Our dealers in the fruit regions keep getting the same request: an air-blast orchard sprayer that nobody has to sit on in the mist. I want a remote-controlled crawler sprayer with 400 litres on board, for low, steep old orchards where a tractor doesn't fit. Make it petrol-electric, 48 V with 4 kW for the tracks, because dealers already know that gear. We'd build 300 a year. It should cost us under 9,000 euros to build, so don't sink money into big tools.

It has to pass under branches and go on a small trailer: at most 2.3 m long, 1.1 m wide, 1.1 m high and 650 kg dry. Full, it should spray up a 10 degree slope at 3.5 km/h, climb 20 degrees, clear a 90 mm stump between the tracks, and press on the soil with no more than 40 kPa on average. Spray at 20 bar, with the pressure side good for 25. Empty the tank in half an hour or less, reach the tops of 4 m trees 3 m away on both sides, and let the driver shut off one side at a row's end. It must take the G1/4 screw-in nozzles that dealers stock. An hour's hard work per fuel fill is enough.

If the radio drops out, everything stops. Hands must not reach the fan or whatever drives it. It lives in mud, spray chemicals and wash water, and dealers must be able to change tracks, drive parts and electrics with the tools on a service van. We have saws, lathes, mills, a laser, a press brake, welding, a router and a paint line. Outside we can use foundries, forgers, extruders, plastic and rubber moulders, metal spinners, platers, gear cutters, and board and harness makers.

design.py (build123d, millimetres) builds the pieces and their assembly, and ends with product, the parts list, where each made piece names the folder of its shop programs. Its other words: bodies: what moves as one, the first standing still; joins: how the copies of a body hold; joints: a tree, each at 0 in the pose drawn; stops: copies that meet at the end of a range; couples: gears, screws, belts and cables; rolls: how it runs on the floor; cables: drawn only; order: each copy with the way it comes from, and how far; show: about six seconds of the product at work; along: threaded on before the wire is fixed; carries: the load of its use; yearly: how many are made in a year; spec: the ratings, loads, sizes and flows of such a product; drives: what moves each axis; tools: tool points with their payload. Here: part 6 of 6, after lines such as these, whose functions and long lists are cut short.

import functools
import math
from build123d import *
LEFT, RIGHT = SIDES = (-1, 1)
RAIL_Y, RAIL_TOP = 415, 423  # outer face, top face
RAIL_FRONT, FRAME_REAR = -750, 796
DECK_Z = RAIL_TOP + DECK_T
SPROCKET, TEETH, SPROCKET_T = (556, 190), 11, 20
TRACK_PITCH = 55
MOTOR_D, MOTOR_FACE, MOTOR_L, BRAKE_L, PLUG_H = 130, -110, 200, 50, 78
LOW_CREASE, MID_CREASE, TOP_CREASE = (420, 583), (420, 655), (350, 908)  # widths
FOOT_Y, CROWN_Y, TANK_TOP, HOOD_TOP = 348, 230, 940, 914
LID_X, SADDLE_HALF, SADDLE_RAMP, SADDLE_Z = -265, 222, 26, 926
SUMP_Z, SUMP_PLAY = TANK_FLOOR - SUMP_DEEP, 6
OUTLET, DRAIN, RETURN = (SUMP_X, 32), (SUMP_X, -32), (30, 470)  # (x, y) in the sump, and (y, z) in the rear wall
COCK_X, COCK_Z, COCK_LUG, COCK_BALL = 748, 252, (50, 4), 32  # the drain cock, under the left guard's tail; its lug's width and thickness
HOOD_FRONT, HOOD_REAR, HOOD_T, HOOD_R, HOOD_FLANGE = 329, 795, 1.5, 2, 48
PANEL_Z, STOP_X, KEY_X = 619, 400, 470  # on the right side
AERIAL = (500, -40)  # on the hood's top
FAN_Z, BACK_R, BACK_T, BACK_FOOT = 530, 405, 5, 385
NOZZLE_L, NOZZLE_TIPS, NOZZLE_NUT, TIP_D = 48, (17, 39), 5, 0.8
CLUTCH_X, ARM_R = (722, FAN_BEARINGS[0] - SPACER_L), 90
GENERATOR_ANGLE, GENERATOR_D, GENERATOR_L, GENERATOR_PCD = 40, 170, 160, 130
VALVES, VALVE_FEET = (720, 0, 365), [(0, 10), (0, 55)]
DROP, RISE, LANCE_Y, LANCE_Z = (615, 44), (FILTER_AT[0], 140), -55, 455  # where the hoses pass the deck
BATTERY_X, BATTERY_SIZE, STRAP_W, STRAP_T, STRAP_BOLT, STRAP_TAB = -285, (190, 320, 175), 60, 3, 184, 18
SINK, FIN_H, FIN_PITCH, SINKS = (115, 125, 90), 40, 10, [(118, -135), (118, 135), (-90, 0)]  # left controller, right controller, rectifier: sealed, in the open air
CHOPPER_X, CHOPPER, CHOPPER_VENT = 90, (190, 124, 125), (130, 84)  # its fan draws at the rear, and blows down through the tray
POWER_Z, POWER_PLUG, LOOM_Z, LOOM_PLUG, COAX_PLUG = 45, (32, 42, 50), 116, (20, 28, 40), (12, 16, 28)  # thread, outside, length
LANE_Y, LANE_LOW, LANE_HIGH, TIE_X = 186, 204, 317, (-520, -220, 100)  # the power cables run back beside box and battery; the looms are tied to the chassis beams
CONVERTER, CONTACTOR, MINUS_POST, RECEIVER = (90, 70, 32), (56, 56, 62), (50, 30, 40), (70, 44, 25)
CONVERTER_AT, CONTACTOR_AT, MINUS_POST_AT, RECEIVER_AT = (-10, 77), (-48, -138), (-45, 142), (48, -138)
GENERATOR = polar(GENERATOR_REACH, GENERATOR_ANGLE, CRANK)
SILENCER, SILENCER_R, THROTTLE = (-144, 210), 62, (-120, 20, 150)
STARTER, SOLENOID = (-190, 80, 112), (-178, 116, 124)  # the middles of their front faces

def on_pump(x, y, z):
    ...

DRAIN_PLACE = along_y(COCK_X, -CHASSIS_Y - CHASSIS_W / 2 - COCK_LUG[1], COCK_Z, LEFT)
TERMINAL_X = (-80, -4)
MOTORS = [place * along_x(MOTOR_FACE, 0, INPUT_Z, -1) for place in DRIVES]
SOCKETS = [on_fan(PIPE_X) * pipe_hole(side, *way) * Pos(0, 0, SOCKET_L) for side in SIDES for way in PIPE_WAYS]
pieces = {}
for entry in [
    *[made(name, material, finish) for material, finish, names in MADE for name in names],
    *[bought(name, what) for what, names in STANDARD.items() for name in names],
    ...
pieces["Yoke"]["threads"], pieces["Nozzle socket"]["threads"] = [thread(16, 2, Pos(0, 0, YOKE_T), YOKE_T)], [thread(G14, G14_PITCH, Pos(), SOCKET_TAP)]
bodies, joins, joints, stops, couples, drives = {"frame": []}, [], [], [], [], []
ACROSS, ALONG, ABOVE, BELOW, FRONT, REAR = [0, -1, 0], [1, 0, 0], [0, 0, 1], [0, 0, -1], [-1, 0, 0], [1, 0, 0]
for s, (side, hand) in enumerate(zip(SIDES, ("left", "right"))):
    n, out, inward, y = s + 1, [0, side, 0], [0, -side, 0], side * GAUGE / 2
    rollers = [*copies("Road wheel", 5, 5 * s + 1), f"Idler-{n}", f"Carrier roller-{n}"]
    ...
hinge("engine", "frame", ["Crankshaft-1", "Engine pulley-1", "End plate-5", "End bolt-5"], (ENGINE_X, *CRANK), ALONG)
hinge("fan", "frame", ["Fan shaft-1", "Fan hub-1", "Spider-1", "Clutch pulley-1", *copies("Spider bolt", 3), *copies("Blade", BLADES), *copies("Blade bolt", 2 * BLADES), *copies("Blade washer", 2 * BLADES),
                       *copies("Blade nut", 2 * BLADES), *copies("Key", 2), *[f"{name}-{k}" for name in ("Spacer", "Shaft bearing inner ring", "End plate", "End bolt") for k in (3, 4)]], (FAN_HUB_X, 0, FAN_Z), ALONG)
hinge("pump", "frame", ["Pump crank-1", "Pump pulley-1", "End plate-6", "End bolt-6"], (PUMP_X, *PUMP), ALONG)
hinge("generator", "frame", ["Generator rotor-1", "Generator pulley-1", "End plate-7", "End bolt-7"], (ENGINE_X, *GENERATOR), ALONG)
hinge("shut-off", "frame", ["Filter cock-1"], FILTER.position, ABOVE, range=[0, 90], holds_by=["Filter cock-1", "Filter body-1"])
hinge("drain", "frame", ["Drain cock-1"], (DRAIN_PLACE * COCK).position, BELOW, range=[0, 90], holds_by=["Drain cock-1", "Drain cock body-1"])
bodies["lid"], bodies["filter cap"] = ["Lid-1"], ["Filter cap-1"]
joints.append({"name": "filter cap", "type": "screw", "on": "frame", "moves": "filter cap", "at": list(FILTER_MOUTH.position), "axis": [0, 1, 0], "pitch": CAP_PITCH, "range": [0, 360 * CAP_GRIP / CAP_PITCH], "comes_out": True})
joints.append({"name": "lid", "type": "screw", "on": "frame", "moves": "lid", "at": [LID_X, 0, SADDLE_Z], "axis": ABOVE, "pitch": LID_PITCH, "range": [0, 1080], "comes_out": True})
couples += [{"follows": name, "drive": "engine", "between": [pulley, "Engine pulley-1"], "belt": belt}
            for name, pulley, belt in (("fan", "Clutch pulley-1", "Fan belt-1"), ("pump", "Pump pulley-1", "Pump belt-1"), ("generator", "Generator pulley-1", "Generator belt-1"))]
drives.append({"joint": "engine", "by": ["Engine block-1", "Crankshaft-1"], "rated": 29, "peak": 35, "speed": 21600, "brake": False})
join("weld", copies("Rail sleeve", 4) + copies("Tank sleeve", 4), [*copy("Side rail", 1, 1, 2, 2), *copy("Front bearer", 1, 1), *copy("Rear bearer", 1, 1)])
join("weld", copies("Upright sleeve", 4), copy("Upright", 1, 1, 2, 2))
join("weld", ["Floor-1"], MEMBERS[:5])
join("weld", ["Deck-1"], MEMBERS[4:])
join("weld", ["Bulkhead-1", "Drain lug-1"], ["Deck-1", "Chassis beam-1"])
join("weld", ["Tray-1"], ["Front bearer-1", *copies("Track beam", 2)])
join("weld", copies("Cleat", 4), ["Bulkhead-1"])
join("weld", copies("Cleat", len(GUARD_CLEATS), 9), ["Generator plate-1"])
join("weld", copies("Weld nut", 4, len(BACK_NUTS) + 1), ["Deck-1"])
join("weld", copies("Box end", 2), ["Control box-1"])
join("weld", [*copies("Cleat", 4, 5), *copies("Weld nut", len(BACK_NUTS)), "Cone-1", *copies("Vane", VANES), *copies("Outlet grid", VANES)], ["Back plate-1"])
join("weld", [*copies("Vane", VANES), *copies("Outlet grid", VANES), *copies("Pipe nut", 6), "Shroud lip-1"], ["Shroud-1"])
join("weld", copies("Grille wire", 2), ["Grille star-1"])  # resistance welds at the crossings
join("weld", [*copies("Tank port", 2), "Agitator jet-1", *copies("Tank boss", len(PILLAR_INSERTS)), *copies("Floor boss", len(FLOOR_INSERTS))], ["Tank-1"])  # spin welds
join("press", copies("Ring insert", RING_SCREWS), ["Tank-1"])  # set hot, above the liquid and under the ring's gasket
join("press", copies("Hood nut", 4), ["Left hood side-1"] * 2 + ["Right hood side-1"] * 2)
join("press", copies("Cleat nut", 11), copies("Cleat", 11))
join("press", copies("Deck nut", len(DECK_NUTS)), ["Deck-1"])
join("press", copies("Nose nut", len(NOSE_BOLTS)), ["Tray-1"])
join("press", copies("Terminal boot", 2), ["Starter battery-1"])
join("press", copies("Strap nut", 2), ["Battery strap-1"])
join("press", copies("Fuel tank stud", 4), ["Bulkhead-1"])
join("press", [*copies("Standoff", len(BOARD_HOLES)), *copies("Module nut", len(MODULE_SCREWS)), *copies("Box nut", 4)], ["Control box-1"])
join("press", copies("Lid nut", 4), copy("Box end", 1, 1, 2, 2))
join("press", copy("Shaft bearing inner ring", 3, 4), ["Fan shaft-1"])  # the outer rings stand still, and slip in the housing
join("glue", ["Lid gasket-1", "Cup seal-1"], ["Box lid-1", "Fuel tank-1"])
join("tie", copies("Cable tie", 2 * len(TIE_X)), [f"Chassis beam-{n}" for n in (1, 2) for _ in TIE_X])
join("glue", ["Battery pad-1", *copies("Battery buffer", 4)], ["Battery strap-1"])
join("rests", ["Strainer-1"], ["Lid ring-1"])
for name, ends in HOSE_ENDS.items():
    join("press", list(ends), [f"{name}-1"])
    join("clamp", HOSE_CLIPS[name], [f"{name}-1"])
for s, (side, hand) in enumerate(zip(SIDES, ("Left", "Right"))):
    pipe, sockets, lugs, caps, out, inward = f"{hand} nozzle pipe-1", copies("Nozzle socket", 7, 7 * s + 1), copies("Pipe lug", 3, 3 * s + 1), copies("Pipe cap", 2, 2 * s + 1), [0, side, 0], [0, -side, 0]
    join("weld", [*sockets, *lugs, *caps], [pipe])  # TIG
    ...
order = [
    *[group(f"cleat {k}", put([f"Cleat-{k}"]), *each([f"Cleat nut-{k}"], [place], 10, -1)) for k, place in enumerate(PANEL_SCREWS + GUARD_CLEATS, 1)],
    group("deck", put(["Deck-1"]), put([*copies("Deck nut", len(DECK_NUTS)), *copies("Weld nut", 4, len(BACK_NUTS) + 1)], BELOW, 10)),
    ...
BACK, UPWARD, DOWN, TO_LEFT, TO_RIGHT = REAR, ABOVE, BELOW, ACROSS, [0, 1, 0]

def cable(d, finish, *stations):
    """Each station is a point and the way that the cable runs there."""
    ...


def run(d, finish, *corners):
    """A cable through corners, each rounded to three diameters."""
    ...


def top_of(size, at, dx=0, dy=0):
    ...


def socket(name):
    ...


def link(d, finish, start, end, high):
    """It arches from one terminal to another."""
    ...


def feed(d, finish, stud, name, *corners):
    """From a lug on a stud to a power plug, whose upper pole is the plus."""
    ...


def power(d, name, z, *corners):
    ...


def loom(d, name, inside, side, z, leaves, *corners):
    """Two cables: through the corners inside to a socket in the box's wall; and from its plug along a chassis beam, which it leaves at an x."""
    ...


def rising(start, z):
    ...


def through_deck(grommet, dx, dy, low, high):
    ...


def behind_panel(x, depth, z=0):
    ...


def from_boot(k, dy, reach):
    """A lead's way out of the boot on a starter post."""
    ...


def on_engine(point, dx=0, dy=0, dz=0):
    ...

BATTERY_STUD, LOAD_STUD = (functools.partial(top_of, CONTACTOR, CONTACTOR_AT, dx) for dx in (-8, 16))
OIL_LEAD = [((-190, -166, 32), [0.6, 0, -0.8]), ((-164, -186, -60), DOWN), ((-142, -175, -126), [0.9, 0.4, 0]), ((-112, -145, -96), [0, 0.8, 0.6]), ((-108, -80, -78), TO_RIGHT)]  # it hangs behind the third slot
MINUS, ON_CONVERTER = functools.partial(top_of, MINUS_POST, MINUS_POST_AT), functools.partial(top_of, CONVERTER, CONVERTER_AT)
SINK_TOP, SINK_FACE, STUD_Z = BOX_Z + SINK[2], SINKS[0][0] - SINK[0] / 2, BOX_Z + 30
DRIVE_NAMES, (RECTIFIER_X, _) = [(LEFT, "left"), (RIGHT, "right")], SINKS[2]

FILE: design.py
# Supply:
#   48 V, fused 200 A on the battery, by a lead of 2 x 25 mm2 whose plug is the isolator. The generator's rectifier gives 100 A, all that both motors take at their rating, and the battery only floats on it.
#   It holds motors and charging together to the generator's 5 kW, and gives less once the phases show the engine under 3400 rpm; the battery then makes up the rest.
#   48 V behind the contactor: two motor controllers, 50 A each and 80 A peak, by 16 mm2 and plugs of 120 A; and the converter.
#   Downhill the motors give back 1.5 kW on 15 degrees at full speed. From 57 V the brake chopper burns it; it hangs on the controllers' side of the contactor, by 2 x 10 mm2.
#   If the bus still passes 60 V, the board, which reads it, stops the machine on its spring brakes.
#   12 V from the starter battery, which the converter charges: the starter by 16 mm2, and the board, fused 20 A, which switches every coil.
#   Each loom has self-resetting fuses on the board, which trip at or under what its sockets and cores bear:
#   panel and receiver 0.7 A (0.33 mm2); contactor 1 A, engine 2 A, each drive and the valves 3 A (0.75 mm2); each clutch 5.5 A (1.25 mm2).
# Loads and inputs:
#   Track motors with their Hall sensors: a controller each, by a sleeved cable of 3 x 16 mm2, 5 x 0.5 mm2 and 2 x 0.75 mm2 for the brake (board, drive loom, 1.5 A).
#   Generator: rectifier, 3 x 25 mm2.    Throttle actuator, ignition relay, starter relay and oil switch: board, engine loom.
#   Spray valves (2 x 0.9 A), fan and pump clutch (2 x 3.3 A), and the pressure switch, by which the board drops the pump when it runs dry: spray loom.
#   Aerial: receiver, by its own coaxial cable and feed-through.
#   Stop chain, in two channels: each runs from the key switch through one contact of the stop button (panel loom) and one safety relay of the receiver to a relay on the board.
#   The two relays' contacts lie in series, feed every coil and enable the controllers. Either, without the processor, cuts the drives, brakes the tracks, stops engine, starter, fan and pump, and shuts the valves.
#   The second stays out until the key is turned to start. The processor reads both channels and both contacts, and switches no coil on if they disagree. The key also switches board and receiver off.
# With the nose plate off, all plugs face the fitter; unplugged and unbolted, the box and then the battery draw out forward.
# Red leads and the black ones beside them are single; each of the others holds several cores, its return among them
cables = [
    feed(10, "red", BATTERY_STUD(-16), "battery", (10, -154, 74)), feed(10, "red", BATTERY_STUD(16), "rectifier", (-50, 60, 76)),
    feed(8, "red", LOAD_STUD(-4), "right controller", (20, -110, 68), (30, -35, 56)), feed(8, "red", LOAD_STUD(16), "left controller", (-20, 10, 68)),
    feed(10, "black", MINUS(-20), "battery", (-40, -70, 46)), feed(8, "black", MINUS(-6), "right controller", (10, 10, 46)),
    feed(8, "black", MINUS(6), "left controller", (20, 50, 46)), feed(10, "black", MINUS(20), "rectifier", (30, 135, 44)),
    link(4, "red", LOAD_STUD(-25), ON_CONVERTER(-38, -10), 96), link(4, "black", MINUS(-22, 10), ON_CONVERTER(-40, 10), 62),
    link(7, "grey", ON_CONVERTER(-18, -28), socket("supply"), 108), link(4, "grey", socket("contactor"), top_of(CONTACTOR, CONTACTOR_AT, -22, 0), 84),
    link(5, "grey", socket("receiver"), top_of(RECEIVER, RECEIVER_AT, 20), 86),
    power(20, "battery", LANE_HIGH, (BATTERY_X + TERMINAL_X[0], LANE_Y, LANE_HIGH)),
    power(18, "rectifier", LANE_HIGH, (-370, -LANE_Y, LANE_HIGH), (-180, -LANE_Y, STUD_Z + 12), (RECTIFIER_X, -LANE_Y, STUD_Z + 12), (RECTIFIER_X, -SINK[1] / 2, STUD_Z + 12)),
    *[power(18, f"{hand} controller", LANE_LOW, (-60, side * LANE_Y, LANE_LOW), (20, side * 160, STUD_Z), (SINK_FACE, side * 160, STUD_Z)) for side, hand in DRIVE_NAMES],
    run(14, "orange", (CHOPPER_X - 80, CHOPPER[1] / 2, STUD_Z), (CHOPPER_X - 80, 110, STUD_Z), (SINK_FACE, 110, STUD_Z)),
    *[part for (side, hand), (x, y) in zip(DRIVE_NAMES, SINKS) for part in loom(8, f"{hand} drive", rising(socket(f"{hand} drive"), 80), side, 350, -40, (x - 26, y, 350), (x - 26, y, SINK_TOP))],
    *[cable(17, "orange", ((x + 10, y, SINK_TOP), UPWARD), *[((motor * Pos(0, PLUG_H, MOTOR_L + z)).position, BACK) for z in (56, -20)]) for (x, y), motor in zip(SINKS, MOTORS)],
    run(19, "orange", (RECTIFIER_X + 20, 0, SINK_TOP), (RECTIFIER_X + 20, 0, 331), (240, 0, 331), *through_deck(0, -6, 0, 331, GENERATOR[1] - 110), (440, -60, GENERATOR[1]), (535, -60, GENERATOR[1]),
        (535, GENERATOR[0] - GENERATOR_D / 2, GENERATOR[1])),
    *loom(8, "engine", rising(socket("engine"), 80), LEFT, 370, 200, (300, -90, 370), *through_deck(0, 9, -5, 370, 480), (396, -14, 600), (400, -24, 700), (470, -110, 765), on_engine(THROTTLE, dz=30), on_engine(THROTTLE)),
    cable(4, "black", (on_engine(THROTTLE, dy=12), UPWARD), ((535, -80, 768), [-0.2, 1, 0]), (on_engine(SOLENOID, 30, 0, 18), DOWN)),
    cable(5, "orange", *[(on_engine(point), way) for point, way in OIL_LEAD]),
    *loom(5, "aerial", [*rising(top_of(RECEIVER, RECEIVER_AT, -10), 135), (40, 0, 135)], LEFT, 378, 160, (300, 30, 378), *through_deck(0, 9, 5, 378, 470), (375, 0, 560), (375, 0, 872), (*AERIAL, 872), (*AERIAL, HOOD_TOP + HOOD_T - 10)),
    *loom(8, "panel", rising(socket("panel"), 80), RIGHT, 361, 300, (380, 100, 372), *through_deck(1, 0, 9, 372, 500), (440, 150, 600), (385, 190, 660), behind_panel(STOP_X, 100, -8), behind_panel(STOP_X, 45, -8)),
    cable(4, "black", (behind_panel(STOP_X, 45, 8), TO_LEFT), (behind_panel((STOP_X + KEY_X) / 2, 72, 8), BACK), (behind_panel(KEY_X, 45, 8), TO_RIGHT)),
    *loom(8, "supply", [*rising(ON_CONVERTER(38, -10), 84), (30, -48, 92)], RIGHT, 372, 180, (260, 180, 372), (370, 76, 372), *through_deck(1, -4, -6, 372, 500), *from_boot(0, -4, 44)[::-1]),
    run(8, "red", *from_boot(0, 4, 62), on_engine(SOLENOID, -26, 3, 2), on_engine(SOLENOID, 0, 3, 2)),
    run(8, "black", *from_boot(1, 0, 50), (455, 110, 690), on_engine(STARTER, -30, 0, 24), on_engine(STARTER, 0, 0, 24)),
    *loom(10, "spray", [*rising(socket("spray"), 90), (20, 96, LOOM_Z)], LEFT, 360, 300, (420, -90, 345), (620, -36, VALVES[2] - 50), (VALVES[0] - 20, -36, VALVES[2] - 50)),
    cable(4, "black", ((VALVES[0], -36, VALVES[2] - 70), DOWN), ((VALVES[0], 0, VALVES[2] - 98), TO_RIGHT), ((VALVES[0], 36, VALVES[2] - 70), UPWARD)),
    cable(4, "black", ((VALVES[0] + 20, 36, VALVES[2] - 50), BACK), ((VALVES[0] + 66, 18, VALVES[2] - 25), UPWARD), ((VALVES[0] + 46, 0, VALVES[2]), FRONT)),
    cable(4, "black", ((VALVES[0] + 20, -36, VALVES[2] - 50), BACK), ((VALVES[0] + 34, LANCE_Y, VALVES[2]), UPWARD), ((VALVES[0] + 12, LANCE_Y, RAIL_TOP - 6), UPWARD), ((VALVES[0] + 12, LANCE_Y, DECK_Z + 4), UPWARD),
          ((VALVES[0] + 28, LANCE_Y, DECK_Z + 20), BACK), ((FRAME_REAR - 8, -30, DECK_Z + 20), TO_RIGHT), ((CLUTCH_X[1] + 4, 0, FAN_Z - 58), UPWARD)),  # round the fan's pulley, and up behind it
    run(4, "black", (VALVES[0] - 20, 36, VALVES[2] - 50), (640, 36, VALVES[2] - 50), *through_deck(1, 9, -4, 350, 470), (560, 85, 560), on_pump(9, -110, 0), on_pump(9, -74, 0)),
]

LIQUID_KG, ROW = 400, TEETH * TRACK_PITCH  # the payload, and the way that it goes in one turn of the sprockets
TIP = SOCKETS[2] * Pos(17, 0, NOZZLE_TIPS[0])
product = {
    "name": "Remote-controlled crawler orchard sprayer",
    "yearly": 300,
    "pieces": pieces,
    "bodies": bodies,
    "joins": joins,
    "joints": joints,
    "stops": stops,
    "couples": couples,
    "drives": drives,
    "rolls": {"along": FRONT, "wheels": []},
    "tools": [{"on": "Tank-1", "at": [LID_X, 0, MID_CREASE[1]], "payload_kg": LIQUID_KG}],
    "carries": [{"on": ["Floor-1"], "newtons": round(9.81 * LIQUID_KG)}],
    "cables": cables,
    "spec": {
        "grams": 500000,
        "size": [2000, None, 980], "volts": 48, "watts": 4000,
        "loads": [{"in": "Tank-1", "bar": 0.05}, {"in": "Control box-1", "bar": 0.01}, {"in": "Left nozzle pipe-1", "bar": 25}, {"in": "Right nozzle pipe-1", "bar": 25}],  # the tank is vented, and the box is dry
        "flows": [{"of": "water", "bar": 20, "in": [*OUTLET, SUMP_Z], "out": list(TIP.position), "open": {"shut-off": 0}, "shut": {"shut-off": 90}, "bore": 3},
                  {"of": "water", "bar": 0.05, "in": [*DRAIN, SUMP_Z], "out": list((DRAIN_PLACE * Pos(0, 0, COCK_BALL + 45)).position), "open": {"drain": 90}, "shut": {"drain": 0}, "bore": 12}],
    },
    "order": order,
    "show": [{"move": {"engine": 1080}, "seconds": 1},
             {"move": {"left track": 540, "right track": 540, "roll": 1.5 * ROW, "engine": 4320}, "seconds": 3, "steady": True},
             {"move": {"left track": 360, "right track": 360, "roll": ROW, "engine": 5940}, "seconds": 1.5, "steady": True},
             {"move": {"shut-off": 90}, "seconds": 0.5}],
}
